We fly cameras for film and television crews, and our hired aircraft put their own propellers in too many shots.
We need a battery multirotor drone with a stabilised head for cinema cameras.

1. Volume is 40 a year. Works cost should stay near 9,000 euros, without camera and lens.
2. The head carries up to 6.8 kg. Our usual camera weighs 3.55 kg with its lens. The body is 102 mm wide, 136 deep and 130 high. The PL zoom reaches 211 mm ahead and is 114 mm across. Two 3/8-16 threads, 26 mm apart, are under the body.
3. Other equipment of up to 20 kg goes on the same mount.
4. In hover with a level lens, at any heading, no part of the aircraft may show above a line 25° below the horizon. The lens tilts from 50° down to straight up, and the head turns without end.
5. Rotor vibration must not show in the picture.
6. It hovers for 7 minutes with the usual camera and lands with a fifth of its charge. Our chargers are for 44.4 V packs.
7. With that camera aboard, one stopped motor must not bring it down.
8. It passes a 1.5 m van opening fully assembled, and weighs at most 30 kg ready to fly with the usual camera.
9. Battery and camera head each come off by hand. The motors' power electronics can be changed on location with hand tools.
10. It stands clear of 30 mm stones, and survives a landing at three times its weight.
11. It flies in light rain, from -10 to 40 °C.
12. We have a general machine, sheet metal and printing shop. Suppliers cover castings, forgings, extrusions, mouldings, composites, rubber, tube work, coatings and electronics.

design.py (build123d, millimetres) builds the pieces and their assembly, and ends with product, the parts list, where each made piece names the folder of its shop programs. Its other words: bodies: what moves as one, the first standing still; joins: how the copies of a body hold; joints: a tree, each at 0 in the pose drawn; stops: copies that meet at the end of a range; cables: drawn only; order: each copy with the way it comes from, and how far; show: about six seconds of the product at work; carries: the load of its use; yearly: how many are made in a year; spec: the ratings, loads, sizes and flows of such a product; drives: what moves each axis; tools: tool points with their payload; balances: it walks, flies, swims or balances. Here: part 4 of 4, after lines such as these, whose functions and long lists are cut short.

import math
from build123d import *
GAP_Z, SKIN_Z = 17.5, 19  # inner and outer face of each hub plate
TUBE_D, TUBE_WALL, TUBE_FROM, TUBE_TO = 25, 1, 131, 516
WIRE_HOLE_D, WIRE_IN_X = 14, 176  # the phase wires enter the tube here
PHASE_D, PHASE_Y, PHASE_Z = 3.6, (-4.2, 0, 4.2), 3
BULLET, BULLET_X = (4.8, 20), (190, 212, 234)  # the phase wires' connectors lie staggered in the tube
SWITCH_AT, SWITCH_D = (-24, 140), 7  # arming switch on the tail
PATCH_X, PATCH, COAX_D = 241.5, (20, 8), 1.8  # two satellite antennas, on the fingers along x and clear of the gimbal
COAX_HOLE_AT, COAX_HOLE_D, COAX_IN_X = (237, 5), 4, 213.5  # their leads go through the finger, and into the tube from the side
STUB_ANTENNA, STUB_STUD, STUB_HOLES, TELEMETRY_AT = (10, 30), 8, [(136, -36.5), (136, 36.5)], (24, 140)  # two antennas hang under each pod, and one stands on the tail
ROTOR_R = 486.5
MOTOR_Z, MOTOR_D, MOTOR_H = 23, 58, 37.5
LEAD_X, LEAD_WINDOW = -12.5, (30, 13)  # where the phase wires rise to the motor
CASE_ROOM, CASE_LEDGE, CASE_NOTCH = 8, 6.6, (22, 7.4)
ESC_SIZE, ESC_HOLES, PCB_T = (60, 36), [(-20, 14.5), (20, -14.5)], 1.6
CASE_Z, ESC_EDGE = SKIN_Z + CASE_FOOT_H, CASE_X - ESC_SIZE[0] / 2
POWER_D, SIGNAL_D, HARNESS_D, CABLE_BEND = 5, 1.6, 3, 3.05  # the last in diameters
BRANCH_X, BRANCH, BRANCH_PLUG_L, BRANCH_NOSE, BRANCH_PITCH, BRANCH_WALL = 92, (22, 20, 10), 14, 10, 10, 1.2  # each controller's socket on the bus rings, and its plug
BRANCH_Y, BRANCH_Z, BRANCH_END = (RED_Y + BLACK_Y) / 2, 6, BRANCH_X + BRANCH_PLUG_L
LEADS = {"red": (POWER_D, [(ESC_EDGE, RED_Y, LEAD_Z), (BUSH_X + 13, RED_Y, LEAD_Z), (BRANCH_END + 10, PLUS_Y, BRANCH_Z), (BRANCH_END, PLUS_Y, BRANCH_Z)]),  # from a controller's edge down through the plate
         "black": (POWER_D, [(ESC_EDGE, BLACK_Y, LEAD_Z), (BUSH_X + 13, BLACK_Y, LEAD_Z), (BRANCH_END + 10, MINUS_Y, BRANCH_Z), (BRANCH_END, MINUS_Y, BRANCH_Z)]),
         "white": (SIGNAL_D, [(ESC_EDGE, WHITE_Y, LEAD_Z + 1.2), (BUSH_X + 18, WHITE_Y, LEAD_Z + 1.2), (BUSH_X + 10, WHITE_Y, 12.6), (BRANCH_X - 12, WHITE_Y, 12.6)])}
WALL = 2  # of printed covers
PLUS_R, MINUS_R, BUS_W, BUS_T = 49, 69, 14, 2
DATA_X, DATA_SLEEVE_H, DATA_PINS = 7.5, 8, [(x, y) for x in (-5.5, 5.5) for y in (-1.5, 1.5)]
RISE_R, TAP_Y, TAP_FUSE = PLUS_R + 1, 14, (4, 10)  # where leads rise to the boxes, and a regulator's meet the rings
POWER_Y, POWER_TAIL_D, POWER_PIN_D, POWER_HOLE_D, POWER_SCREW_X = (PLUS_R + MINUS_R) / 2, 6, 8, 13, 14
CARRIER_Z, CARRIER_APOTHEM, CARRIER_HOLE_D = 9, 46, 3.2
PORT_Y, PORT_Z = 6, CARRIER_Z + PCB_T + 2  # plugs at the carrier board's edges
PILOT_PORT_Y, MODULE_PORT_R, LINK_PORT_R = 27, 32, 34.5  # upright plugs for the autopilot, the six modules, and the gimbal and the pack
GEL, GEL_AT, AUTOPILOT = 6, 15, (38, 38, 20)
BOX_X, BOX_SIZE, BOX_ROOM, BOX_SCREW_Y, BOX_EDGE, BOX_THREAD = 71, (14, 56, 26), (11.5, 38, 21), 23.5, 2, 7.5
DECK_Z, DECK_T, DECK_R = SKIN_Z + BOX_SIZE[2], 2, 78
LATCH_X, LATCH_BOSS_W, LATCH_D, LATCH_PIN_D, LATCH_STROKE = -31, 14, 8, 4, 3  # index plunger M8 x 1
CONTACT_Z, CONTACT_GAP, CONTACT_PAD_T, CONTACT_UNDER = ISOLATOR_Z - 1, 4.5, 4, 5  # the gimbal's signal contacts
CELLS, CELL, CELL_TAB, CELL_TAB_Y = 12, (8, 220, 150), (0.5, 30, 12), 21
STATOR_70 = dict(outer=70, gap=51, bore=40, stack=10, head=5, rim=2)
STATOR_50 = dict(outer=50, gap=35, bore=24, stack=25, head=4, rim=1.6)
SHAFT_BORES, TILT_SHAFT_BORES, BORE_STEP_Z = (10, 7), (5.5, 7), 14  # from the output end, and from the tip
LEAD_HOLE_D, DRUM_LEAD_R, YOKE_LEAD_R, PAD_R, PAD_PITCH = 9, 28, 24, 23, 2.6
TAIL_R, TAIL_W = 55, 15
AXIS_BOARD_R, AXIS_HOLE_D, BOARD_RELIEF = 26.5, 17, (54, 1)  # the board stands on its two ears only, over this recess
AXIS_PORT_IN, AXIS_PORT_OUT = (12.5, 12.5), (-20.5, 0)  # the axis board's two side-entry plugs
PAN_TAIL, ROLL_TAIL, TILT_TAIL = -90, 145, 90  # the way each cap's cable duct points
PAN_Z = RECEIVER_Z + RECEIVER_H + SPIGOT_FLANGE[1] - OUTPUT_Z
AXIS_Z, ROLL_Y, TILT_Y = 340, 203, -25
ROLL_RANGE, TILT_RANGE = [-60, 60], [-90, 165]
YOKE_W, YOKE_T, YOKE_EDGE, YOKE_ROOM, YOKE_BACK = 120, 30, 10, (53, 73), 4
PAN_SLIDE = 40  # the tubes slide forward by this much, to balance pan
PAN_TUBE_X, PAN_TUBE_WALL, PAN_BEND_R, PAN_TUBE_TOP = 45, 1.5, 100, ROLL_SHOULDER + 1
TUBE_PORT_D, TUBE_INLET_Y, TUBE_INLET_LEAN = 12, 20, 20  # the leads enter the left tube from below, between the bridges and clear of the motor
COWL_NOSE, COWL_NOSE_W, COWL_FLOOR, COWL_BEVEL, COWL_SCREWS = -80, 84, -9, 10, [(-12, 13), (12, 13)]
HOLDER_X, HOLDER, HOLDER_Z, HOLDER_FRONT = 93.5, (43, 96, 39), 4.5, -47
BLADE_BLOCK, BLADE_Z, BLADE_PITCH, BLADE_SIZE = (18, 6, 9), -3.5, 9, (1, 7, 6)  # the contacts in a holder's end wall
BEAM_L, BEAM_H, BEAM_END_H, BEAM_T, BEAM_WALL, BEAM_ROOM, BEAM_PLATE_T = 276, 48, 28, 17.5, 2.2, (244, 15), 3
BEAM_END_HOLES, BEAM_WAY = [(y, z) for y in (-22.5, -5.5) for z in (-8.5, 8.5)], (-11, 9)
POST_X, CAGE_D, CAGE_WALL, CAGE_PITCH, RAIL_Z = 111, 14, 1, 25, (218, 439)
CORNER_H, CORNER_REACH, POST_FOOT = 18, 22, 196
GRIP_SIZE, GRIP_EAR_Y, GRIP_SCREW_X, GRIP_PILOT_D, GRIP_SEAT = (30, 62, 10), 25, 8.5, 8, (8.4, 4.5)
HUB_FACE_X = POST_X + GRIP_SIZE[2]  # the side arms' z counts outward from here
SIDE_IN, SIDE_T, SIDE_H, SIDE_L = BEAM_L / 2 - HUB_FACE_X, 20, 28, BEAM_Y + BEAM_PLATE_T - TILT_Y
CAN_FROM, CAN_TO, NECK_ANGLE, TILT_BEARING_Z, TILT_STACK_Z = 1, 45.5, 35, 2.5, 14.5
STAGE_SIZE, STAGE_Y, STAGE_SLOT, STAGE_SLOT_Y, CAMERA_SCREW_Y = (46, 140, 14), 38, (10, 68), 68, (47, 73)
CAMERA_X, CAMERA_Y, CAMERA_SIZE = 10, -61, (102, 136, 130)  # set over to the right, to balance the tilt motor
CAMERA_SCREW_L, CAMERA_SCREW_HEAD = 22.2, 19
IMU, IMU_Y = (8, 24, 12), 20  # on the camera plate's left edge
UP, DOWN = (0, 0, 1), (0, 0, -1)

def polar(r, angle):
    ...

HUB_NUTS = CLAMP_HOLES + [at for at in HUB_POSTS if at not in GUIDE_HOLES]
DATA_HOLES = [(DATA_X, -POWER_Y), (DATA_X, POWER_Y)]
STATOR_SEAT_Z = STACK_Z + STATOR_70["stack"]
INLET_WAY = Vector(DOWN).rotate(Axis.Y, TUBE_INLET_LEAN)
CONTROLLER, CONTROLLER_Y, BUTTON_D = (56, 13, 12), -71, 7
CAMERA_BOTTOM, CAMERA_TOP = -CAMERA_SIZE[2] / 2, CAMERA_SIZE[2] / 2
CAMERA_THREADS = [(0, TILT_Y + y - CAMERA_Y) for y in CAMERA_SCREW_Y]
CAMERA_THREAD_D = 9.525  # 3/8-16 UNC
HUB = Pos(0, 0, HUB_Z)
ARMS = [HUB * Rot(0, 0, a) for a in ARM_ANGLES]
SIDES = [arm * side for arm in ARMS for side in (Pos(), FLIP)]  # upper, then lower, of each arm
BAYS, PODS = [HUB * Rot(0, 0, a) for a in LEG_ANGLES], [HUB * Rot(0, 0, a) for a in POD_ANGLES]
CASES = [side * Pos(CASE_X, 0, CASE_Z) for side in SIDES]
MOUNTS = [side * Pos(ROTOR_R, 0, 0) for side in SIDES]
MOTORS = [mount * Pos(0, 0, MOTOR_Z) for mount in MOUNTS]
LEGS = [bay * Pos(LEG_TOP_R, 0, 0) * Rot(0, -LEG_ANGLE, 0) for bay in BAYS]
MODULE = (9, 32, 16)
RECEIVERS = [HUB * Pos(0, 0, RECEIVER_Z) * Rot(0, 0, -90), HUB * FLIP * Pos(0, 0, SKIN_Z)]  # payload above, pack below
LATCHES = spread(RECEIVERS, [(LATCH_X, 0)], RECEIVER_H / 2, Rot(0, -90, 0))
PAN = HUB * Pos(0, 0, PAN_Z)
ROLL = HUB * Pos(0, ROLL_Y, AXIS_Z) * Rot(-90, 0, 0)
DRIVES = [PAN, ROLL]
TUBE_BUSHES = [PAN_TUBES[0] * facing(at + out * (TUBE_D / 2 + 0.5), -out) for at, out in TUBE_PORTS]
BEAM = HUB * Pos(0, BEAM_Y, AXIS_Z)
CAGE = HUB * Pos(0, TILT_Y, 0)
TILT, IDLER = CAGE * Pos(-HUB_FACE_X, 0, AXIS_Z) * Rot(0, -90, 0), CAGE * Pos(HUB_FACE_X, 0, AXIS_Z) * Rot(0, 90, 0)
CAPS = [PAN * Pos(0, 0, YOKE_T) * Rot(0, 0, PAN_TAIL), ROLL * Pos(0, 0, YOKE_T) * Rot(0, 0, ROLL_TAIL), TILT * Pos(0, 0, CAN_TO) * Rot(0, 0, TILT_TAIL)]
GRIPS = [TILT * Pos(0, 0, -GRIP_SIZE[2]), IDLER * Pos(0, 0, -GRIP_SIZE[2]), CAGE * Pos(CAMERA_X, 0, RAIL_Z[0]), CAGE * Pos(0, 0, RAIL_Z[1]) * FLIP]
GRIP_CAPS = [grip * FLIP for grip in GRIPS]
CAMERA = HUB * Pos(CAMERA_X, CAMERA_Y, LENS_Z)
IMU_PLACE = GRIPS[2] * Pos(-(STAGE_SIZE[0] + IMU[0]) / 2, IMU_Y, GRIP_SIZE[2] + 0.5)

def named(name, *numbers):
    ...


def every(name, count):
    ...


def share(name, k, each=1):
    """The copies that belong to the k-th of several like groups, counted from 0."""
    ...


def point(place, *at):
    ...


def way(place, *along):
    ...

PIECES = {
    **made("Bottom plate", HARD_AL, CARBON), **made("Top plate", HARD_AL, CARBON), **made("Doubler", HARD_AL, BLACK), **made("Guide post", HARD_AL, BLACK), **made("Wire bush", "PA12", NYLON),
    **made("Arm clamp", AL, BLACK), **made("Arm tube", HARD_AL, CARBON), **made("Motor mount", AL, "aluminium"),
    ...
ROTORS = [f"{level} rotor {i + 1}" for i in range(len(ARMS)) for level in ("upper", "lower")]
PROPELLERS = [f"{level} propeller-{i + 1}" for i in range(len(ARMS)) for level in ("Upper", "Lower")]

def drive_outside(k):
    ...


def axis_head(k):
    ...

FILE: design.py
BODIES = {
    "frame": ["Bottom plate-1"],
    **{rotor: share("Motor bell", k) + share("Motor magnet ring", k) + share("Spinner nut", k) + [PROPELLERS[k]] for k, rotor in enumerate(ROTORS)},
    "payload latch": ["Latch pin-1"], "pack latch": ["Latch pin-2"],
    "pan link": ["Pan yoke-1", "Pan cowl-1", "Gimbal controller-1", "Slip ring body-1"] + every("Pinch screw", 4) + every("Cowl screw", 2) + every("Gimbal pack", 2) + every("Holder contacts", 2)
    + drive_outside(0) + axis_head(0),
    "pan arm": ["Roll yoke-1", "Roll stop-1", "Stop screw-1"] + every("Pan tube", 2) + every("Pan tube plug", 4) + every("Tube cable bush", 2) + every("Slide pin", 2) + drive_outside(1) + axis_head(1),
    "roll link": ["Roll beam-1", "Beam plate-1", "Drive shaft-2", "Drive rotor-2", "Bearing inner ring-2", "Front inner ring-2", "Shaft ring-2", "Encoder magnet-2", "Tilt arm-1", "Idler arm-1",
                  "Tilt stator-1", "Tilt windings-1", "Bearing outer ring-3", "Idler outer ring-1", "Hole plug-1", "Shaft cable bush-1", "Beam cable bush-1", "Arm cable bush-1"] + every("Output screw", 4)
    + every("Beam screw", 8) + every("Beam hub screw", 4) + every("Arm lid", 2) + every("Lid screw", 4) + every("Side arm screw", 8) + axis_head(2),
    "tilt link": ["Tilt shaft-1", "Tilt rotor-1", "Bearing inner ring-3", "Shaft ring-3", "Encoder magnet-3", "Idler stub-1", "Idler inner ring-1", "Stub ring-1", "Stop pin-1", "Cage cable bush-1"]
    + every("Cage clamp", 2) + every("Clamp cap", 2) + every("Clamp knob", 4) + every("Clamp screw", 4),
    "cage": ["Camera plate-1", "Thumb screw-1", "Inertial sensor-1"] + every("Cage corner", 4) + every("Cage post", 4) + every("Post pin", 4) + every("Cage rail", 4) + every("Post plug", 8)
    + named("Cage clamp", 3, 4) + named("Clamp cap", 3, 4) + every("Ear screw", 3) + named("Clamp screw", 5, 6),
    "camera": ["Camera body-1", "Lens mount-1", "Lens barrel-1", "Lens rings-1", "Lens glass-1"] + every("Camera screw", 2),
}

# Three clamped slides balance the gimbal before a flight. As drawn they stand at 0; these settings bring this camera's weight onto all three axes.
BALANCED = {"pan balance": 26.5, "cage height": 34, "camera balance": 13.5}
CAGE_SLIDE = AXIS_Z - GRIP_SIZE[0] / 2 - RAIL_Z[0] - CORNER_H / 2
CAMERA_SLIDE = [(GRIP_SIZE[1] + CAMERA_SCREW_HEAD) / 2 - CAMERA_SCREW_Y[0], round(STAGE_SLOT_Y + (STAGE_SLOT[1] - CAMERA_THREAD_D) / 2 - CAMERA_SCREW_Y[1], 1)]

# Seen from its own propeller, each rotor turns clockwise: so the upper and the lower one turn against each other, and any slip tightens the left-hand nuts.
JOINTS = [{"name": rotor, "type": "hinge", "on": "frame", "moves": rotor, "at": point(motor, 0, 0, MOTOR_H / 2), "axis": way(motor, *DOWN)} for rotor, motor in zip(ROTORS, MOTORS)] + [
    {"name": "pan", "type": "hinge", "on": "frame", "moves": "pan link", "at": point(PAN, 0, 0, 0), "axis": [0, 0, 1]},
    {"name": "pan balance", "type": "slide", "on": "pan link", "moves": "pan arm", "at": point(PAN, 0, 0, YOKE_T / 2), "axis": [0, -1, 0], "range": [0, PAN_SLIDE], "holds_by": ["Pan tube-1", "Pan yoke-1"]},
    {"name": "roll", "type": "hinge", "on": "pan arm", "moves": "roll link", "at": point(ROLL, 0, 0, 0), "axis": [0, 1, 0], "range": ROLL_RANGE},
    # The gimbal's own range. Once balanced, this long lens meets the pan cowl at -69 and the roll motor at 155, so with it the controller is set to stop at -65 and 150
    {"name": "tilt", "type": "hinge", "on": "roll link", "moves": "tilt link", "at": point(TILT, 0, 0, TILT_BEARING_Z), "axis": [-1, 0, 0], "range": TILT_RANGE},
    {"name": "cage height", "type": "slide", "on": "tilt link", "moves": "cage", "at": point(CAGE, 0, 0, AXIS_Z), "axis": [0, 0, 1], "range": [0, CAGE_SLIDE], "holds_by": ["Cage post-1", "Clamp cap-2"]},
    {"name": "camera balance", "type": "slide", "on": "cage", "moves": "camera", "at": point(CAMERA, *CAMERA_THREADS[0], CAMERA_BOTTOM), "axis": [0, 1, 0], "range": CAMERA_SLIDE,
     "holds_by": ["Camera screw-1", "Camera plate-1"]},
] + [{"name": name, "type": "slide", "on": "frame", "moves": name, "at": point(latch, 0, 0, 0), "axis": way(latch, *UP), "range": [0, LATCH_STROKE]} for name, latch in zip(("payload latch", "pack latch"), LATCHES)]
STOPS = [{"joint": joint, "at": at, "between": between} for joint, at, *between in (
    ("pan balance", 0, "Slide pin-1", "Pan yoke-1"), ("pan balance", PAN_SLIDE, "Slide pin-2", "Pan yoke-1"),
    ("cage height", 0, "Post pin-1", "Cage clamp-2"), ("cage height", CAGE_SLIDE, "Cage corner-1", "Cage clamp-2"),
    ("camera balance", CAMERA_SLIDE[0], "Camera screw-1", "Cage clamp-3"), ("camera balance", CAMERA_SLIDE[1], "Camera screw-2", "Camera plate-1"),
    *[(name, at, f"Latch pin-{n}", f"Latch body-{n}") for n, name in enumerate(("payload latch", "pack latch"), 1) for at in (0, LATCH_STROKE)])]
DRIVEN = [{"joint": rotor, "by": share("Motor stator", k) + share("Motor magnet ring", k), "rated": 1.5, "peak": 2.3, "speed": 64200} for k, rotor in enumerate(ROTORS)] + [
    {"joint": "pan", "by": ["Drive rotor-1", "Drive stator-1"], "rated": 0.75, "peak": 2.1, "speed": 200},
    {"joint": "roll", "by": ["Drive stator-2", "Drive rotor-2"], "rated": 0.75, "peak": 2.1, "speed": 200},
    {"joint": "tilt", "by": ["Tilt stator-1", "Tilt rotor-1"], "rated": 0.75, "peak": 2.1, "speed": 200},
]


def joined(how, *pairs):
    """Each pair is two lists of copies, joined one to one; a single copy is joined to all of the other list."""
    lists = lambda side: [side] if isinstance(side, str) else side
    return [[a, b, how] for first, second in pairs for a, b in zip(lists(first), lists(second) * len(lists(first)))]


def case_nuts(level):
    """Level 0 is the top plate."""
    return [nut for k in range(level, len(SIDES), 2) for nut in share("Case nut", k, 4)]


RADIOS = ["Regulator-1", "Control receiver-1", "Satellite receiver-1", "Regulator-2", "Video transmitter-1", "Telemetry radio-1"]
JOINS = joined(
    "press", (every("Press nut", len(HUB_NUTS)), "Bottom plate-1"), (every("Tube pin", 6), every("Arm tube", 6)), (every("Slide pin", 2), "Pan tube-2"), (every("Post pin", 4), every("Cage post", 4)),
    (case_nuts(0), "Top plate-1"), (case_nuts(1), "Bottom plate-1"), ("Stop pin-1", "Cage clamp-1"), (every("Branch plug", 12), every("Branch socket", 12)),
    (every("Bearing inner ring", 3), every("Drive shaft", 2) + ["Tilt shaft-1"]), (every("Front inner ring", 2), every("Drive shaft", 2)),
    (every("Bearing outer ring", 2), every("Drive housing", 2)), ("Idler inner ring-1", "Idler stub-1"),
) + joined(
    "glue", (every("Leg", 4), every("Leg socket", 4)), (every("Foot", 4), every("Leg", 4)), (every("Thermal pad", 12), every("Controller case", 12)),
    (every("Pod window", 2), every("Pod", 2)), (every("Radar", 2), every("Pod", 2)), ("Pilot camera-1", "Pod-1"), (every("Satellite antenna", 2), "Top plate-1"),
    (every("Gel block", 4), "Carrier board-1"), (every("Gel block", 4), "Autopilot-1"), (RADIOS, every("Deck box", 6)),
    (named("Cell", CELLS // 2, CELLS // 2 + 1), "Pack case-1"), (every("Swell pad", 2), named("Cell", 1, CELLS)),  # the stack swells outward from its two middle cells
    (["Pack vent-1", "Pack case-1"] + every("Power socket", 2), "Pack hood-1"),  # with silicone sealant
    (every("Drive stator", 2), every("Drive housing", 2)), (every("Drive rotor", 2), every("Drive shaft", 2)), (every("Drive lid", 2), every("Drive housing", 2)), (every("Front outer ring", 2), every("Drive lid", 2)),
    ("Tilt stator-1", "Tilt arm-1"), ("Tilt rotor-1", "Tilt shaft-1"), (every("Encoder magnet", 3), every("Drive shaft", 2) + ["Tilt shaft-1"]),
    ("Slip ring rotor-1", "Drive shaft-1"), (every("Pan tube", 2), "Roll yoke-1"), ("Gimbal controller-1", "Pan cowl-1"), (every("Holder contacts", 2), "Pan cowl-1"),
    (every("Tube plug", 6), every("Arm tube", 6)), (every("Pan tube plug", 4), every("Pan tube", 2) * 2), (every("Post plug", 8), every("Cage post", 4) * 2), ("Vent-1", "Bottom plate-1"),
    ("Bearing outer ring-3", "Tilt arm-1"), ("Idler outer ring-1", "Idler arm-1"), ("Hole plug-1", "Idler arm-1"),
    (every("Lead seal", 12), every("Controller case", 12)), ("Contact cup-1", "Isolator plate-1"), ("Deck contact-1", "Contact cup-1"), ("Gimbal contact-1", "Spigot-1"), ("Inertial sensor-1", "Camera plate-1"),
    (every("Tube cable bush", 2), "Pan tube-1"), ("Shaft cable bush-1", "Drive shaft-2"), ("Beam cable bush-1", "Roll beam-1"), ("Arm cable bush-1", "Tilt arm-1"), ("Cage cable bush-1", "Cage clamp-1"),
    (every("Cage post", 4), named("Cage corner", 1, 1, 2, 2)), (every("Cage post", 4), named("Cage corner", 3, 3, 4, 4)),
    (every("Cage rail", 4), named("Cage corner", 1, 1, 3, 3)), (every("Cage rail", 4), named("Cage corner", 2, 2, 4, 4)),
) + joined(
    "solder", (every("Power socket", 2), "Pack monitor-1"), (every("Cell", CELLS), "Pack monitor-1"),
    (every("Branch socket", 12), "Plus ring-1"), (every("Branch socket", 12), "Minus ring-1"), (every("Tap fuse", 2), "Plus ring-1"),
) + joined(
    "clamp", (every("Spigot", 2), every("Receiver", 2)),
) + joined("snap", (every("Gimbal pack", 2), "Pan cowl-1"), (named("Wire bush", *range(1, 13, 2)), "Top plate-1"), (named("Wire bush", *range(2, 13, 2)), "Bottom plate-1"))


# ---------------------------------------------------------------- order of assembly
def put(copies, along=UP, travel=60, place=Pos()):
    """The copies come from that side of the place."""
    return {"put": [copies] if isinstance(copies, str) else copies, "from": way(place, *along), "travel": travel}


def aside(name, first, *steps):
    return {"group": name, "steps": [{"put": [first] if isinstance(first, str) else first}, *steps]}


OUT, IN, LEFT, RIGHT = (1, 0, 0), (-1, 0, 0), (0, 1, 0), (0, -1, 0)


def controller_steps(level):
    """Six speed controllers go into their cases, and these onto one plate of the closed hub; level 0 is the top.
    Each is plugged to its motor's wires, which are drawn out of the tube for it, and through the window to its socket; so it can be changed from outside."""
    ks = range(level, len(SIDES), 2)
    outside = lambda name, each=1: put([copy for k in ks for copy in share(name, k, each)], UP, 20, CASES[level])
    steps = [outside("Wire grommet"), outside("Case gasket")]
    for k in ks:
        inside = lambda name, each=1: put(share(name, k, each), DOWN, 20, CASES[k])
        steps += [aside(f"controller {k + 1}", share("Controller case", k), inside("Thermal pad"), inside("Speed controller"), inside("Controller screw", 2), inside("Lead seal")),
                  put(f"@controller {k + 1}", UP, 30, CASES[k]),
                  {"put": share("Branch plug", k), "path": [[round(length * v, 2) for v in way(SIDES[k], *along)] for length, along in ((BRANCH_NOSE + 2, OUT), (25, UP))]}]
    return steps + [outside("Case screw", 4), outside("Wire bush")]


def arm_steps(i):
    steps = []
    for k in (2 * i, 2 * i + 1):
        motor = [f"Motor {part}-{k + 1}" for part in ("base", "stator", "bearings", "bell", "magnet ring")]
        steps += [aside(f"motor {k + 1}", share("Motor mount", k), put(motor, UP, 20, MOUNTS[k]), put(share("Motor screw", k, 4), DOWN, 50, MOUNTS[k])), put(f"@motor {k + 1}", LEFT, 50, MOUNTS[k])]
    steps += [put(share("Mount screw", k, 2), LEFT, 30, MOUNTS[k]) for k in (2 * i, 2 * i + 1)]
    return [aside(f"arm {i + 1}", share("Arm tube", i), put(share("Tube plug", i), OUT, 20, ARMS[i]), *steps, put(share("Phase connector", i, 6), IN, 130, ARMS[i])), put(f"@arm {i + 1}", UP, 40)]


def drive_steps(k):
    front = lambda copies, travel=70: put(copies, DOWN, travel, DRIVES[k])
    back = lambda copies: put(copies, UP, 20, DRIVES[k])
    return [front(share("Bearing outer ring", k) + share("Bearing inner ring", k)), front(share("Bore ring", k)), front(share("Drive stator", k) + share("Drive windings", k)),
            aside(f"rotor shaft {k + 1}", share("Drive shaft", k), front(share("Drive rotor", k), 30), front(share("Front outer ring", k) + share("Front inner ring", k), 15)),
            front(f"@rotor shaft {k + 1}"), back(share("Shaft ring", k)), back(share("Encoder magnet", k)), front(share("Drive lid", k), 20)]


def cap_steps(k):
    return [put(share("Axis cap", k), UP, 35, CAPS[k]), put(share("Cap screw", k, 2), UP, 20, CAPS[k])]


def clamp_steps(k):
    """The fixed half of a cage clamp goes onto its shaft or plate."""
    return [put(share("Cage clamp", k), DOWN, 20, GRIPS[k]), put(share("Clamp screw", k, 2), DOWN, 20, GRIPS[k])]


def pinch_steps(k, screws):
    return [put(share("Clamp cap", k), UP, 20, GRIP_CAPS[k]), put(screws, UP, 20, GRIP_CAPS[k])]


def receiver_steps(k, name):
    return [aside(name, share("Receiver", k), put(share("Clamp lever", k), RIGHT, 25, RECEIVERS[k])), put(f"@{name}", UP, 25, RECEIVERS[k])]


def latch_steps(k, name):
    """The plunger is screwed in and set against the spigot's groove. In use it stays in, and the spigot's cone pushes its pin back."""
    out, aloft = Vector(way(LATCHES[k], *UP)), Vector(way(RECEIVERS[k], *UP))
    return [put(f"@{name}", UP, 25, RECEIVERS[k]), {"put": share("Latch body", k) + share("Latch pin", k), "path": [list(move) for move in (out * 14, aloft, out * 36, Vector(DOWN) * 200)[:4 if k else 3]]}]


CAGE_STEPS = [
    put(named("Cage rail", 1, 2), IN, 30), put("Cage corner-2", IN, 30), put(every("Cage post", 4), UP, 35),
    aside("cage top", "Cage corner-3", put(named("Cage rail", 3, 4), IN, 30), put("Cage corner-4", IN, 30)), put("@cage top", UP, 30),
    put(share("Post plug", 0, 4), UP, 20), put(share("Post plug", 1, 4), DOWN, 20), put(every("Post pin", 4), OUT, 20),
    aside("stage", "Camera plate-1", *clamp_steps(2), put("Inertial sensor-1", IN, 10)), put("@stage", UP, 20), *pinch_steps(2, every("Ear screw", 2)),
    put("Cage clamp-4", DOWN, 20), *pinch_steps(3, ["Ear screw-3", "Thumb screw-1"]),
]

TILT_STEPS = [
    put(["Bearing outer ring-3", "Bearing inner ring-3"], UP, 50, TILT), put("Tilt shaft-1", DOWN, 55, TILT), put("Shaft ring-3", UP, 45, TILT),
    put(["Tilt stator-1", "Tilt windings-1"], UP, 40, TILT), put("Tilt rotor-1", UP, 40, TILT), put("Encoder magnet-3", UP, 15, TILT), put("Arm cable bush-1", UP, 15, TILT),
    put("Axis board-3", UP, 15, TILT), *clamp_steps(0), put("Stop pin-1", DOWN, 20, TILT), put("Cage cable bush-1", DOWN, 20, TILT),
]

IDLER_STEPS = [
    put(["Idler outer ring-1", "Idler inner ring-1"], UP, 25, IDLER), put("Idler stub-1", DOWN, 20, IDLER), put("Stub ring-1", UP, 20, IDLER), put("Hole plug-1", UP, 15, IDLER),
    put("Arm lid-2", DOWN, 10, IDLER), put(share("Lid screw", 1, 2), DOWN, 10, IDLER), *clamp_steps(1),
]

# Each lead has its plug at one end only. Its bare end is threaded toward the cowl while beam, caps, lid and tube ends are still open, and goes into a spring terminal of the controller.
GIMBAL_STEPS = [
    put(every("Pan tube", 2), LEFT, 100), put(every("Slide pin", 2), UP, 35), put(every("Pinch screw", 4), UP, 30), put("Roll yoke-1", UP, 135), put("Roll stop-1", RIGHT, 20), put("Stop screw-1", LEFT, 40),
    *[put(share("Tube cable bush", k), DOWN, 25, bush) for k, bush in enumerate(TUBE_BUSHES)],
    aside("pan drive", "Drive housing-1", *drive_steps(0), put("Spigot-1", DOWN, 20), put(every("Pan spigot screw", 4), DOWN, 30)),
    put("@pan drive", DOWN, 45), put(share("Housing screw", 0, 4), DOWN, 15), put("Axis board-1", UP, 15), put(["Slip ring body-1", "Slip ring rotor-1"], UP, 30),
    put("Gimbal contact-1", DOWN, 20), *cap_steps(0),  # the slip ring's leads hang out of the spigot; the pad is soldered to them there, and pushed home on their slack
    aside("roll drive", "Drive housing-2", *drive_steps(1), put("Shaft cable bush-1", RIGHT, 20), put("Beam plate-1", RIGHT, 20), put(every("Output screw", 4), RIGHT, 20), put("Roll beam-1", RIGHT, 20),
          put(every("Beam hub screw", 4), RIGHT, 25), put(every("Beam screw", 8), LEFT, 15), put("Beam cable bush-1", IN, 25)),
    put("@roll drive", RIGHT, 45), put(share("Housing screw", 1, 4), RIGHT, 15), put("Axis board-2", LEFT, 15),
    aside("tilt arm", "Tilt arm-1", *TILT_STEPS), put("@tilt arm", IN, 20), put(share("Side arm screw", 0, 4), IN, 35),
    *cap_steps(2), put("Arm lid-1", DOWN, 10, TILT), put(share("Lid screw", 0, 2), DOWN, 10, TILT), *cap_steps(1), put(every("Pan tube plug", 2), UP, 20), put(named("Pan tube plug", 3, 4), RIGHT, 20),
    aside("cowl", "Pan cowl-1", put(["Gimbal controller-1"] + every("Holder contacts", 2), LEFT, 100)), put("@cowl", RIGHT, 110), put(every("Cowl screw", 2), RIGHT, 50),
    aside("cage", "Cage corner-1", *CAGE_STEPS), put("@cage", OUT, 20), *pinch_steps(0, share("Clamp knob", 0, 2)),
    aside("idler arm", "Idler arm-1", *IDLER_STEPS), put("@idler arm", OUT, 20), put(share("Side arm screw", 1, 4), OUT, 35), *pinch_steps(1, share("Clamp knob", 1, 2)),
    put(["Camera body-1", "Lens mount-1", "Lens barrel-1", "Lens rings-1", "Lens glass-1"], RIGHT, 190), put(every("Camera screw", 2), DOWN, 25), put(every("Gimbal pack", 2), LEFT, 100),
]

TOP_STEPS = [
    put(case_nuts(0), DOWN, 10), put("Arming switch-1", DOWN, 25), put("Switch nut-1", UP, 10), put(every("Satellite antenna", 2), UP, 15), put("Radio antenna-5", UP, 15), put("Antenna nut-5", DOWN, 15),
    *[step for i, radio in enumerate(RADIOS) for step in (aside(f"box {i + 1}", share("Deck box", i), put(radio, IN, 20, ARMS[i])), put(f"@box {i + 1}", UP, 20))], put("Deck collar-1", UP, 35),
    put(every("Box screw", 12), DOWN, 15),
]

# Twelve screws from above free the whole deck, and with it the autopilot, its board and the radios.
DECK_STEPS = [
    put(every("Snubber grommet", 3), UP, 10), put(every("Damper", 6), DOWN, 20), put(every("Isolator screw", 6), UP, 15),
    *receiver_steps(0, "payload receiver"), put(every("Receiver screw", 4), DOWN, 20), put("Contact cup-1", DOWN, 15), put("Deck contact-1", UP, 25),
    aside("deck plate", "Deck plate-1", put("Deck grommet-1", UP, 10), put(every("Snubber post", 3), UP, 10), put(every("Snubber screw", 3), DOWN, 15)),
    put("@deck plate", DOWN, 25), put(every("Damper screw", 6), DOWN, 15), put(every("Snubber washer", 3), UP, 10), put(share("Snubber screw", 1, 3), UP, 15),
]

# The stack is soldered to its board on the bench, and then lowered into the case.
PACK_STEPS = [
    aside("stack", "Cell-1", *[put(cell, OUT, 10) for cell in every("Cell", CELLS)[1:]], put("Swell pad-1", IN, 10), put("Swell pad-2", OUT, 10),
          aside("tab board", "Pack monitor-1", put(every("Power socket", 2), UP, 20)), put("@tab board", UP, 20)), put("@stack", UP, 170),
    put("Pack hood-1", UP, 50), put("Pack vent-1", UP, 15), put("Pack plate-1", UP, 40), put(every("Pack screw", 8), UP, 40), put("Spigot-2", UP, 20), put(every("Pack spigot screw", 4), UP, 30),
]

BUS_STEPS = [put("Branch socket-1", UP, 15), put("Minus ring-1", DOWN, 15), put(named("Branch socket", *range(3, 13, 2)) + every("Tap fuse", 2), UP, 15), put(named("Branch socket", *range(2, 13, 2)), DOWN, 15)]

ORDER = [
    {"put": ["Bottom plate-1"]}, put(every("Press nut", len(HUB_NUTS)), DOWN, 10), put(case_nuts(1), UP, 10), put("Doubler-1", UP, 10),
    *receiver_steps(1, "pack receiver"), put(every("Doubler screw", 4), UP, 20),
    put(every("Power plug", 2), DOWN, 35), put(every("Power plug screw", 4), UP, 15), put("Vent-1", DOWN, 15),
    *[put(share("Leg socket", i), OUT, 40, bay) for i, bay in enumerate(BAYS)], put(share("Socket screw", 1, 8), DOWN, 15), put(every("Side cover", 4), UP, 55),
    aside("nose", "Pod-1", put("Pod window-1", RIGHT, 10), put(["Radar-1", "Pilot camera-1"], UP, 35)), put("@nose", UP, 20),
    aside("tail", "Pod-2", put("Pod window-2", LEFT, 10), put("Radar-2", UP, 35)), put("@tail", UP, 20), put(every("Cover screw", 12), DOWN, 15),
    put(every("Radio antenna", 4), DOWN, 15), put(every("Antenna nut", 4), UP, 35),
    put("Bus carrier-1", UP, 40), put(every("Hub spacer", 6), UP, 35), aside("bus", "Plus ring-1", *BUS_STEPS), put("@bus", UP, 35), put(every("Ring screw", 8), UP, 20), put(every("Bus nut", 4), UP, 20),
    put("Carrier board-1", UP, 20), put(every("Board screw", 4), UP, 15), put(every("Gel block", 4), UP, 15), put("Autopilot-1", UP, 20),
    put([clamp for k in range(1, len(SIDES), 2) for clamp in share("Arm clamp", k, 2)], UP, 40), *[step for i in range(len(ARMS)) for step in arm_steps(i)],
    put([clamp for k in range(0, len(SIDES), 2) for clamp in share("Arm clamp", k, 2)], UP, 25), put(every("Tube pin", 6), UP, 40),
    aside("top", "Top plate-1", *TOP_STEPS), put("@top", UP, 45), put(every("Hub screw", len(HUB_NUTS)), UP, 45), put(every("Guide screw", 2), UP, 55), put(every("Guide post", 2), DOWN, 20),
    put(share("Socket screw", 0, 8), UP, 15), *controller_steps(0), *controller_steps(1),
    aside("deck", "Isolator plate-1", *DECK_STEPS), put("@deck", UP, 20), put(every("Deck screw", 12), UP, 15),
    *[put(share(name, i), DOWN, 55, leg) for i, leg in enumerate(LEGS) for name in ("Leg", "Foot")],
    put(PROPELLERS[0::2], UP, 30), put(named("Spinner nut", *range(1, 13, 2)), UP, 15), put(PROPELLERS[1::2], DOWN, 30), put(named("Spinner nut", *range(2, 13, 2)), DOWN, 15),
    aside("pack", "Pack case-1", *PACK_STEPS), *latch_steps(1, "pack"), aside("gimbal", "Pan yoke-1", *GIMBAL_STEPS), *latch_steps(0, "gimbal"),
]

def cable(d, colour, *stretches):
    """Each stretch is (body, place, corners); a corner is rounded at three diameters, or at its fourth number."""
    corners = [(body, (place * Pos(*c[:3])).position, c[3] if len(c) > 3 else CABLE_BEND * d) for body, place, points in stretches for c in points]
    at = lambda body, p, along: [body, [round(v, 2) for v in p], [round(v, 3) for v in along]]
    ways = [(b[1] - a[1]).normalized() for a, b in zip(corners, corners[1:])]
    through = [at(corners[0][0], corners[0][1], ways[0])]
    for (body, p, radius), into, onward in zip(corners[1:], ways, ways[1:]):
        back = radius * math.tan(math.radians(into.get_angle(onward)) / 2)
        through += [at(body, p - into * back, into), at(body, p + onward * back, onward)] if back > 0.1 else [at(body, p, into)]
    return {"d": d, "finish": f"{colour} rubber", "through": through + [at(corners[-1][0], corners[-1][1], ways[-1])]}


def fixed(d, colour, place, *corners):
    return cable(d, colour, ("frame", place, corners))


ESC_UNDER, MODULE_FACE = CASE_Z + CASE_LEDGE - PCB_T, BOX_X - BOX_SIZE[0] / 2 + BOX_ROOM[0] - MODULE[0]
RING_GAP_R, COAX_Z = POWER_Y, 14.6


def rotor_cables(k):
    """The power leads end in the branch plug. A lower controller's signal lead rises between the rings. The phase wires run in a braided sleeve, with slack to draw their connectors out."""
    side, rise, white = SIDES[k], ROTOR_R + LEAD_X, LEADS["white"][1]
    to_board = [(RING_GAP_R, 0, PORT_Z), (RING_GAP_R, 0, -PORT_Z), (CARRIER_APOTHEM - 1, -PORT_Y, -PORT_Z)] if k % 2 else [(CARRIER_APOTHEM - 1, -PORT_Y, PORT_Z)]
    return [
        fixed(POWER_D, "red", side, *LEADS["red"][1]), fixed(POWER_D, "black", side, *LEADS["black"][1]), fixed(SIGNAL_D, "white", side, *white, *to_board),
        *[fixed(PHASE_D, "black", side, (WIRE_IN_X, y, ESC_UNDER), (WIRE_IN_X, y, PHASE_Z), (x + BULLET[1] / 2, y, PHASE_Z), (rise, y, PHASE_Z), (rise, y, MOTOR_Z + 5.8)) for x, y in zip(BULLET_X, PHASE_Y)],
    ]


def coax(place, corners, r, angles, k, y):
    """From an antenna, round the hub under the top plate, to the radio in the box of the k-th arm."""
    return cable(COAX_D, "black", ("frame", place, corners), ("frame", HUB, [(*polar(r, a), COAX_Z) for a in angles]),
                 ("frame", ARMS[k], [(RISE_R, y, COAX_Z), (RISE_R, y, 28), (MODULE_FACE, y, 28)]))


def from_stub(n):
    (x, y), top = STUB_HOLES[n], STUB_STUD - SKIN_Z
    return [(x, y, top), (x, y, top + 8), (x - 30, y * 2 / 3, COAX_Z)]


PATCH_LEAD = [(*COAX_HOLE_AT, SKIN_Z), (*COAX_HOLE_AT, 13.4), (COAX_IN_X + 12.5, 16, 9), (COAX_IN_X + 6.5, 18.5, 0), (COAX_IN_X - 3.5, 8.5, 0), (TUBE_FROM - 6, 8.5, 0), (BRANCH_END - 2, 27, COAX_Z)]


def to_port(place, y, *corners):
    """From a sensor in a pod to its plug at the carrier board's edge."""
    return fixed(2, "black", place, *corners, (100, 2 * y, PORT_Z), (CARRIER_APOTHEM - 1, y, PORT_Z))


HUB_CABLES = [
    *[fixed(2.5, "black", arm, (MODULE_FACE, 0, 32), (MODULE_PORT_R, 0, 32), (MODULE_PORT_R, 0, PORT_Z)) for arm in ARMS],
    *[fixed(SIGNAL_D, "red", arm, (MODULE_FACE, TAP_Y, 30), (RISE_R, TAP_Y, 30), (RISE_R, TAP_Y, BUS_T / 2 + TAP_FUSE[1])) for arm in ARMS[0::3]],
    *[fixed(SIGNAL_D, "black", arm, (MODULE_FACE, -TAP_Y, 30), (RISE_R, -TAP_Y, 30), (RISE_R, -TAP_Y, 8), (MINUS_R - 2, -TAP_Y, 8), (MINUS_R - 2, -TAP_Y, BUS_T / 2)) for arm in ARMS[0::3]],
    *[fixed(1.5, "grey", pod, (AUTOPILOT[1] / 2, 0, 28), (PILOT_PORT_Y, 0, 28), (PILOT_PORT_Y, 0, PORT_Z)) for pod in PODS],
    fixed(2, "grey", HUB, (*DATA_HOLES[0], DATA_SLEEVE_H - SKIN_Z), (*DATA_HOLES[0], 2), (0, -RISE_R, 14), (0, -RISE_R, 28), (0, -LINK_PORT_R, 28), (0, -LINK_PORT_R, PORT_Z)),
    *[to_port(pod, -PORT_Y, (144, -14, 0), (120, -14, 0)) for pod in PODS],
    to_port(PODS[0], PORT_Y, (131, 16, 0), (120, 16, 0)),
    to_port(PODS[1], PORT_Y, (SWITCH_AT[1], -SWITCH_AT[0], 5), (SWITCH_AT[1], -SWITCH_AT[0], -2), (120, -SWITCH_AT[0], -2)),
    coax(PODS[0], from_stub(0), 66, [256], 4, 12), coax(PODS[1], from_stub(1), 70, range(110, 231, 30), 4, -12),  # video
    coax(PODS[0], from_stub(1), 64, range(295, 386, 30), 1, -12), coax(PODS[1], from_stub(0), 66, [76], 1, 12),  # control
    coax(HUB, [(*TELEMETRY_AT, SKIN_Z - STUB_STUD), (*TELEMETRY_AT, 3), (TELEMETRY_AT[0], 100, COAX_Z)], 68, range(70, -51, -30), 5, 12),
    coax(ARMS[0], PATCH_LEAD, 72, range(20, 111, 30), 2, -12), coax(ARMS[3], PATCH_LEAD, 63, range(195, 149, -45), 2, 12),
    fixed(2.5, "black", PODS[1], (LINK_PORT_R, 0, PORT_Z), (LINK_PORT_R, 0, DECK_Z - 4.5), (0, 0, DECK_Z - 4.5), (0, 0, CONTACT_Z - CONTACT_UNDER)),
    fixed(2.5, "black", HUB, (0, 0, CONTACT_Z + CONTACT_GAP + CONTACT_PAD_T), (0, 0, PAN_Z + BORE_STEP_Z)),
]

CONTROLLER_BACK, CONTROLLER_SIDE, CONTROLLER_MID = CONTROLLER_Y + CONTROLLER[1] / 2, CONTROLLER[0] / 2, COWL_FLOOR + WALL + CONTROLLER[2] / 2
PADS, CAGE_INSIDE, CAMERA_SIDE = (-PAD_PITCH, 0, PAD_PITCH), -2 * GRIP_SIZE[2] - 18, CAMERA_SIZE[0] / 2 + 3 - HUB_FACE_X - CAMERA_X
CAMERA_PORT_Y, CAMERA_LOOP, CAMERA_LOOP_R = 72, 70, 12  # the camera's two leads hang this far under their sockets


def to_axis_plug(y):
    """Along a cap's duct, and round into the side-entry plug."""
    return [(sum(AXIS_PORT_IN) - y, y, 4.3), (AXIS_PORT_IN[0] + 3, AXIS_PORT_IN[1] - 3, 3.2)]


def up_the_tube(x, port, level):
    """From the controller, in a slack loop under the yoke, into the left tube, and out into the roll cap's duct. x and port are the lead's places in the loom."""
    tube, (along, across, deep) = x - PAN_TUBE_X, port
    low = Vector(tube, TUBE_INLET_Y, YOKE_T / 2) + INLET_WAY * 33
    return [("pan link", PAN, [(x - 21, CONTROLLER_BACK, -3), (x - 21, CONTROLLER_BACK + 7.5 + x / 2, -3), (tube, -40 + x / 2, -3), (tube - 4, -26, -3)]),
            ("pan arm", PAN, [(low.X, -6, low.Z), tuple(low), (tube, TUBE_INLET_Y, YOKE_T / 2), (tube, ROLL_Y + YOKE_T / 2 + deep, YOKE_T / 2, PAN_BEND_R)]),
            ("pan arm", CAPS[1], [(TAIL_R + along, across, deep - YOKE_T / 2), (TAIL_R + along, across, level)])]


def to_the_can(y, shaft, level, way):
    """Over the roll board, down the roll shaft, and along beam and left arm to the tilt cap's duct. y, shaft and way are the lead's places in the loom."""
    across = Vector(*shaft).rotate(Axis.Z, ROLL_TAIL).X
    return [("pan arm", CAPS[1], [(AXIS_BOARD_R, y, 7.8), (14, y, level), (*shaft, level)]),
            ("roll link", BEAM, [(across, BEAM_WAY[0] + way[0], way[1]), (-BEAM_L / 2 - 7 - way[0], BEAM_WAY[0] + way[0], way[1])]),
            ("roll link", CAPS[2], [(TAIL_R + way[0], -way[1], SIDE_IN + 7 + way[0] - CAN_TO)])]


def into_the_cage(shaft, level, sooner=0):
    """Down the tilt shaft. A lead on the inside of the loom's bend turns off sooner."""
    return [("roll link", CAPS[2], [(*shaft, level)]), ("tilt link", TILT * Rot(0, 0, TILT_TAIL), [(*shaft, CAGE_INSIDE + sooner)])]


def to_camera(x, stand_off):
    """In a slack loop beside the camera, which pays out as the cage rises and the camera slides back. x and stand_off are the places of the lead's socket and of its loop."""
    z, turn = CAMERA_SIDE + stand_off, CAMERA_PORT_Y - 2 * CAMERA_LOOP_R
    return "camera", TILT, [(x - CAMERA_LOOP, turn, z, CAMERA_LOOP_R), (x - CAMERA_LOOP, CAMERA_PORT_Y, z, CAMERA_LOOP_R), (x, CAMERA_PORT_Y, z), (x, CAMERA_PORT_Y, CAMERA_SIDE)]


GIMBAL_CABLES = [
    cable(2, "black", ("pan link", CAPS[0], [(6, -2, 9.3), (14, -2, 9.3), (24, -3, 8), (TAIL_R + 1, -2, 8), (TAIL_R + 1, -2, CONTROLLER_MID + 3 - YOKE_T), (-CONTROLLER_BACK, -2, CONTROLLER_MID + 3 - YOKE_T)])),
    *[cable(2, colour, ("pan link", PAN, [(s * x, y, BLADE_Z + z) for x, y in ((HOLDER_X - BLADE_BLOCK[0] / 2, -42), (79.5, -42), (75, -50), (40, -72), (CONTROLLER_SIDE, -72))]))
      for s in (-1, 1) for colour, z in (("red", 1.5), ("black", -1.5))],
    cable(HARNESS_D, "black", ("pan link", CAPS[0], [(-CONTROLLER_BACK, 1.5, CONTROLLER_MID - 1 - YOKE_T), (TAIL_R, 1.5, CONTROLLER_MID - 1 - YOKE_T), (TAIL_R, 1.5, 4.5), *to_axis_plug(1.5)])),  # pan
    cable(HARNESS_D, "black", *up_the_tube(3.6, (-2, -2.2, 0), 4.3), ("pan arm", CAPS[1], to_axis_plug(-2.2))),  # roll
    cable(HARNESS_D, "black", *up_the_tube(0.4, (1.6, -1.5, -1), 7.8), *to_the_can(-1.5, (-0.4, -1.4), 9.8, (0, -1.4)), ("roll link", CAPS[2], [(TAIL_R, 1.4, 6.4), *to_axis_plug(1.4)])),  # tilt
    cable(2.4, "black", *up_the_tube(-2.4, (1.6, 1.3, 2), 7.8), *to_the_can(1.3, (-0.4, 1.5), 9.8, (0, 1.4)), ("roll link", CAPS[2], [(TAIL_R, -1.4, 7.8), (AXIS_BOARD_R, -1.4, 7.8)]),
          *into_the_cage((0, -1.3), 9.4), to_camera(-14, 16)),  # the camera's supply
    cable(1.4, "grey", *up_the_tube(-4.4, (1.6, 3.3, -1), 7.8), *to_the_can(3.3, (2, 0.6), 7.8, (2.2, 0)), ("roll link", CAPS[2], [(TAIL_R + 2.2, 0.6, 8.7)]),
          *into_the_cage((1.3, 1), 8.7, 4), to_camera(-6, 22)),  # its video
    cable(SIGNAL_D, "black", ("roll link", CAPS[2], [(AXIS_PORT_OUT[0] + 2.5, 0, 3.8), (-15.5, 0, 3.8), (-9, 1, 8.5)]), *into_the_cage((-1.1, 1), 8.5),
          ("cage", IMU_PLACE, [(-45, 0, IMU[2] / 2), (-IMU[0] / 2, 0, IMU[2] / 2)])),  # the inertial sensor's
    *[cable(1.4, "white", (body, cap, [(DRUM_LEAD_R + 0.5, y, STATOR_SEAT_Z + STATOR_70["head"] - YOKE_T), (DRUM_LEAD_R + 0.5, y, -25), (PAD_R, y, -10), (PAD_R, y, 0)]))
      for body, cap in zip(("pan link", "pan arm"), CAPS) for y in PADS],
    *[cable(1.4, "white", ("roll link", CAPS[2], [(PAD_R, y, TILT_STACK_Z + STATOR_50["stack"] + STATOR_50["head"] - CAN_TO), (PAD_R, y, 0)])) for y in PADS],
]
CABLES = [lead for k in range(len(SIDES)) for lead in rotor_cables(k)] + HUB_CABLES + GIMBAL_CABLES

SPIN = lambda degrees: {rotor: degrees for rotor in ROTORS}
product = {
    "name": "Coaxial cinema camera drone",
    "yearly": 40,
    "pieces": PIECES,
    "bodies": BODIES,
    "joins": JOINS,
    "joints": JOINTS,
    "stops": STOPS,
    "drives": DRIVEN,
    "tools": [{"on": "Camera plate-1", "at": point(CAGE, 0, 0, AXIS_Z), "payload_kg": 6.8}],
    "balances": True,
    # Rails:
    #   44.4 V (50.4 full), 202 A in hover as drawn, 1130 A at full throttle for 10 s: twelve cells > tab board (a fuse and a shunt for each socket; it cuts off charging only, never the flight)
    #     > two sunk sockets > two plugs on the aircraft > plus and minus ring.
    # both spigots fit both receivers here, but only this way round is wired
    #   5 V, 5 A: plus ring > 2 A fuse at the tap > either of two regulators (red and black lead each) > its plug and diode on the carrier board > autopilot, buffers and receivers;
    #     the first one also > 3 A fuse > radars, pilot camera, video transmitter and telemetry radio.
    #   22.2 V, 18 A at peak: two gimbal packs > blade contacts in their holders (red and black lead each) > 20 A switch of the gimbal controller > four outputs fused at 6 A.
    # Loads:
    #   Twelve rotor motors, 94 A peak: three 12 AWG phase wires, on bullet connectors in the tube, from a 120 A speed controller. That has a red and a black 10 AWG lead
    #     on a keyed plug to the rings, and a white signal pair to the carrier board. They have no brake or encoder.
    #     If one stops, the autopilot caps its partner's lasting torque at 1.5 N m, and lowers the opposite arm as far.
    #   Pack gauge: volts, current, charge and temperature > data pins of the front plug > grey CAN lead > carrier board > autopilot, which warns at 30 %, flies home at 20 % and lands at 10 %.
    #   Stop: the arming switch, by two poles and two pairs to the carrier board, opens the two buffers that pass all twelve motor signals. From take-off to landing the autopilot
    #     holds them open too, so that no one contact drops the aircraft; the pilot's stop command overrides that. Pulling the pack cuts the power.
    #   Autopilot: two flat cables to the carrier board. Three radios and the satellite receiver (a coax to each antenna), pilot camera and two radars: one cable each to it.
    #     Heading comes from the two satellite antennas, 483 apart; the compass over the bus rings is used on the ground only.
    #   Gimbal commands and video: carrier board > spring pins and pad in the quick release > pan shaft > slip ring > gimbal controller.
    #   Pan, roll and tilt motor, 5 A peak: three leads to the 5.5 A bridge on their own axis board, which also reads the encoder magnet.
    #     Each board has a lead of its own from the controller (two 22 AWG and the RS-485 pair) on a 5.5 A plug; the roll and tilt leads go up the left pan tube.
    #   Camera, 2.7 A: its own lead and a video coax from the controller > left pan tube > roll shaft > beam > left arm > tilt shaft.
    #   Inertial sensor, 9 to 36 V: one lead from the tilt board's small plug, through the tilt shaft.
    "cables": CABLES,
    "order": ORDER,
    "show": [
        {"move": BALANCED, "seconds": 0.8},
        {"move": SPIN(720), "seconds": 0.8},
        {"move": {**SPIN(2160), "pan": 50, "tilt": 40}, "seconds": 1.3, "steady": True},
        {"move": {**SPIN(3600), "pan": -60, "roll": 35, "tilt": -20}, "seconds": 1.3, "steady": True},
        {"move": {**SPIN(4680), "pan": -20, "roll": -35, "tilt": 70}, "seconds": 1.2, "steady": True},
        {"move": {**SPIN(5760), "pan": 0, "roll": 0, "tilt": 0}, "seconds": 1.2, "steady": True},
    ],
    "carries": [{"on": ["Receiver-1"], "newtons": 196}],
    # Here the controller cases and the pack are sealed, but hub and gimbal only shed spray
    "spec": {"grams": 26500, "volts": 44.4},
}
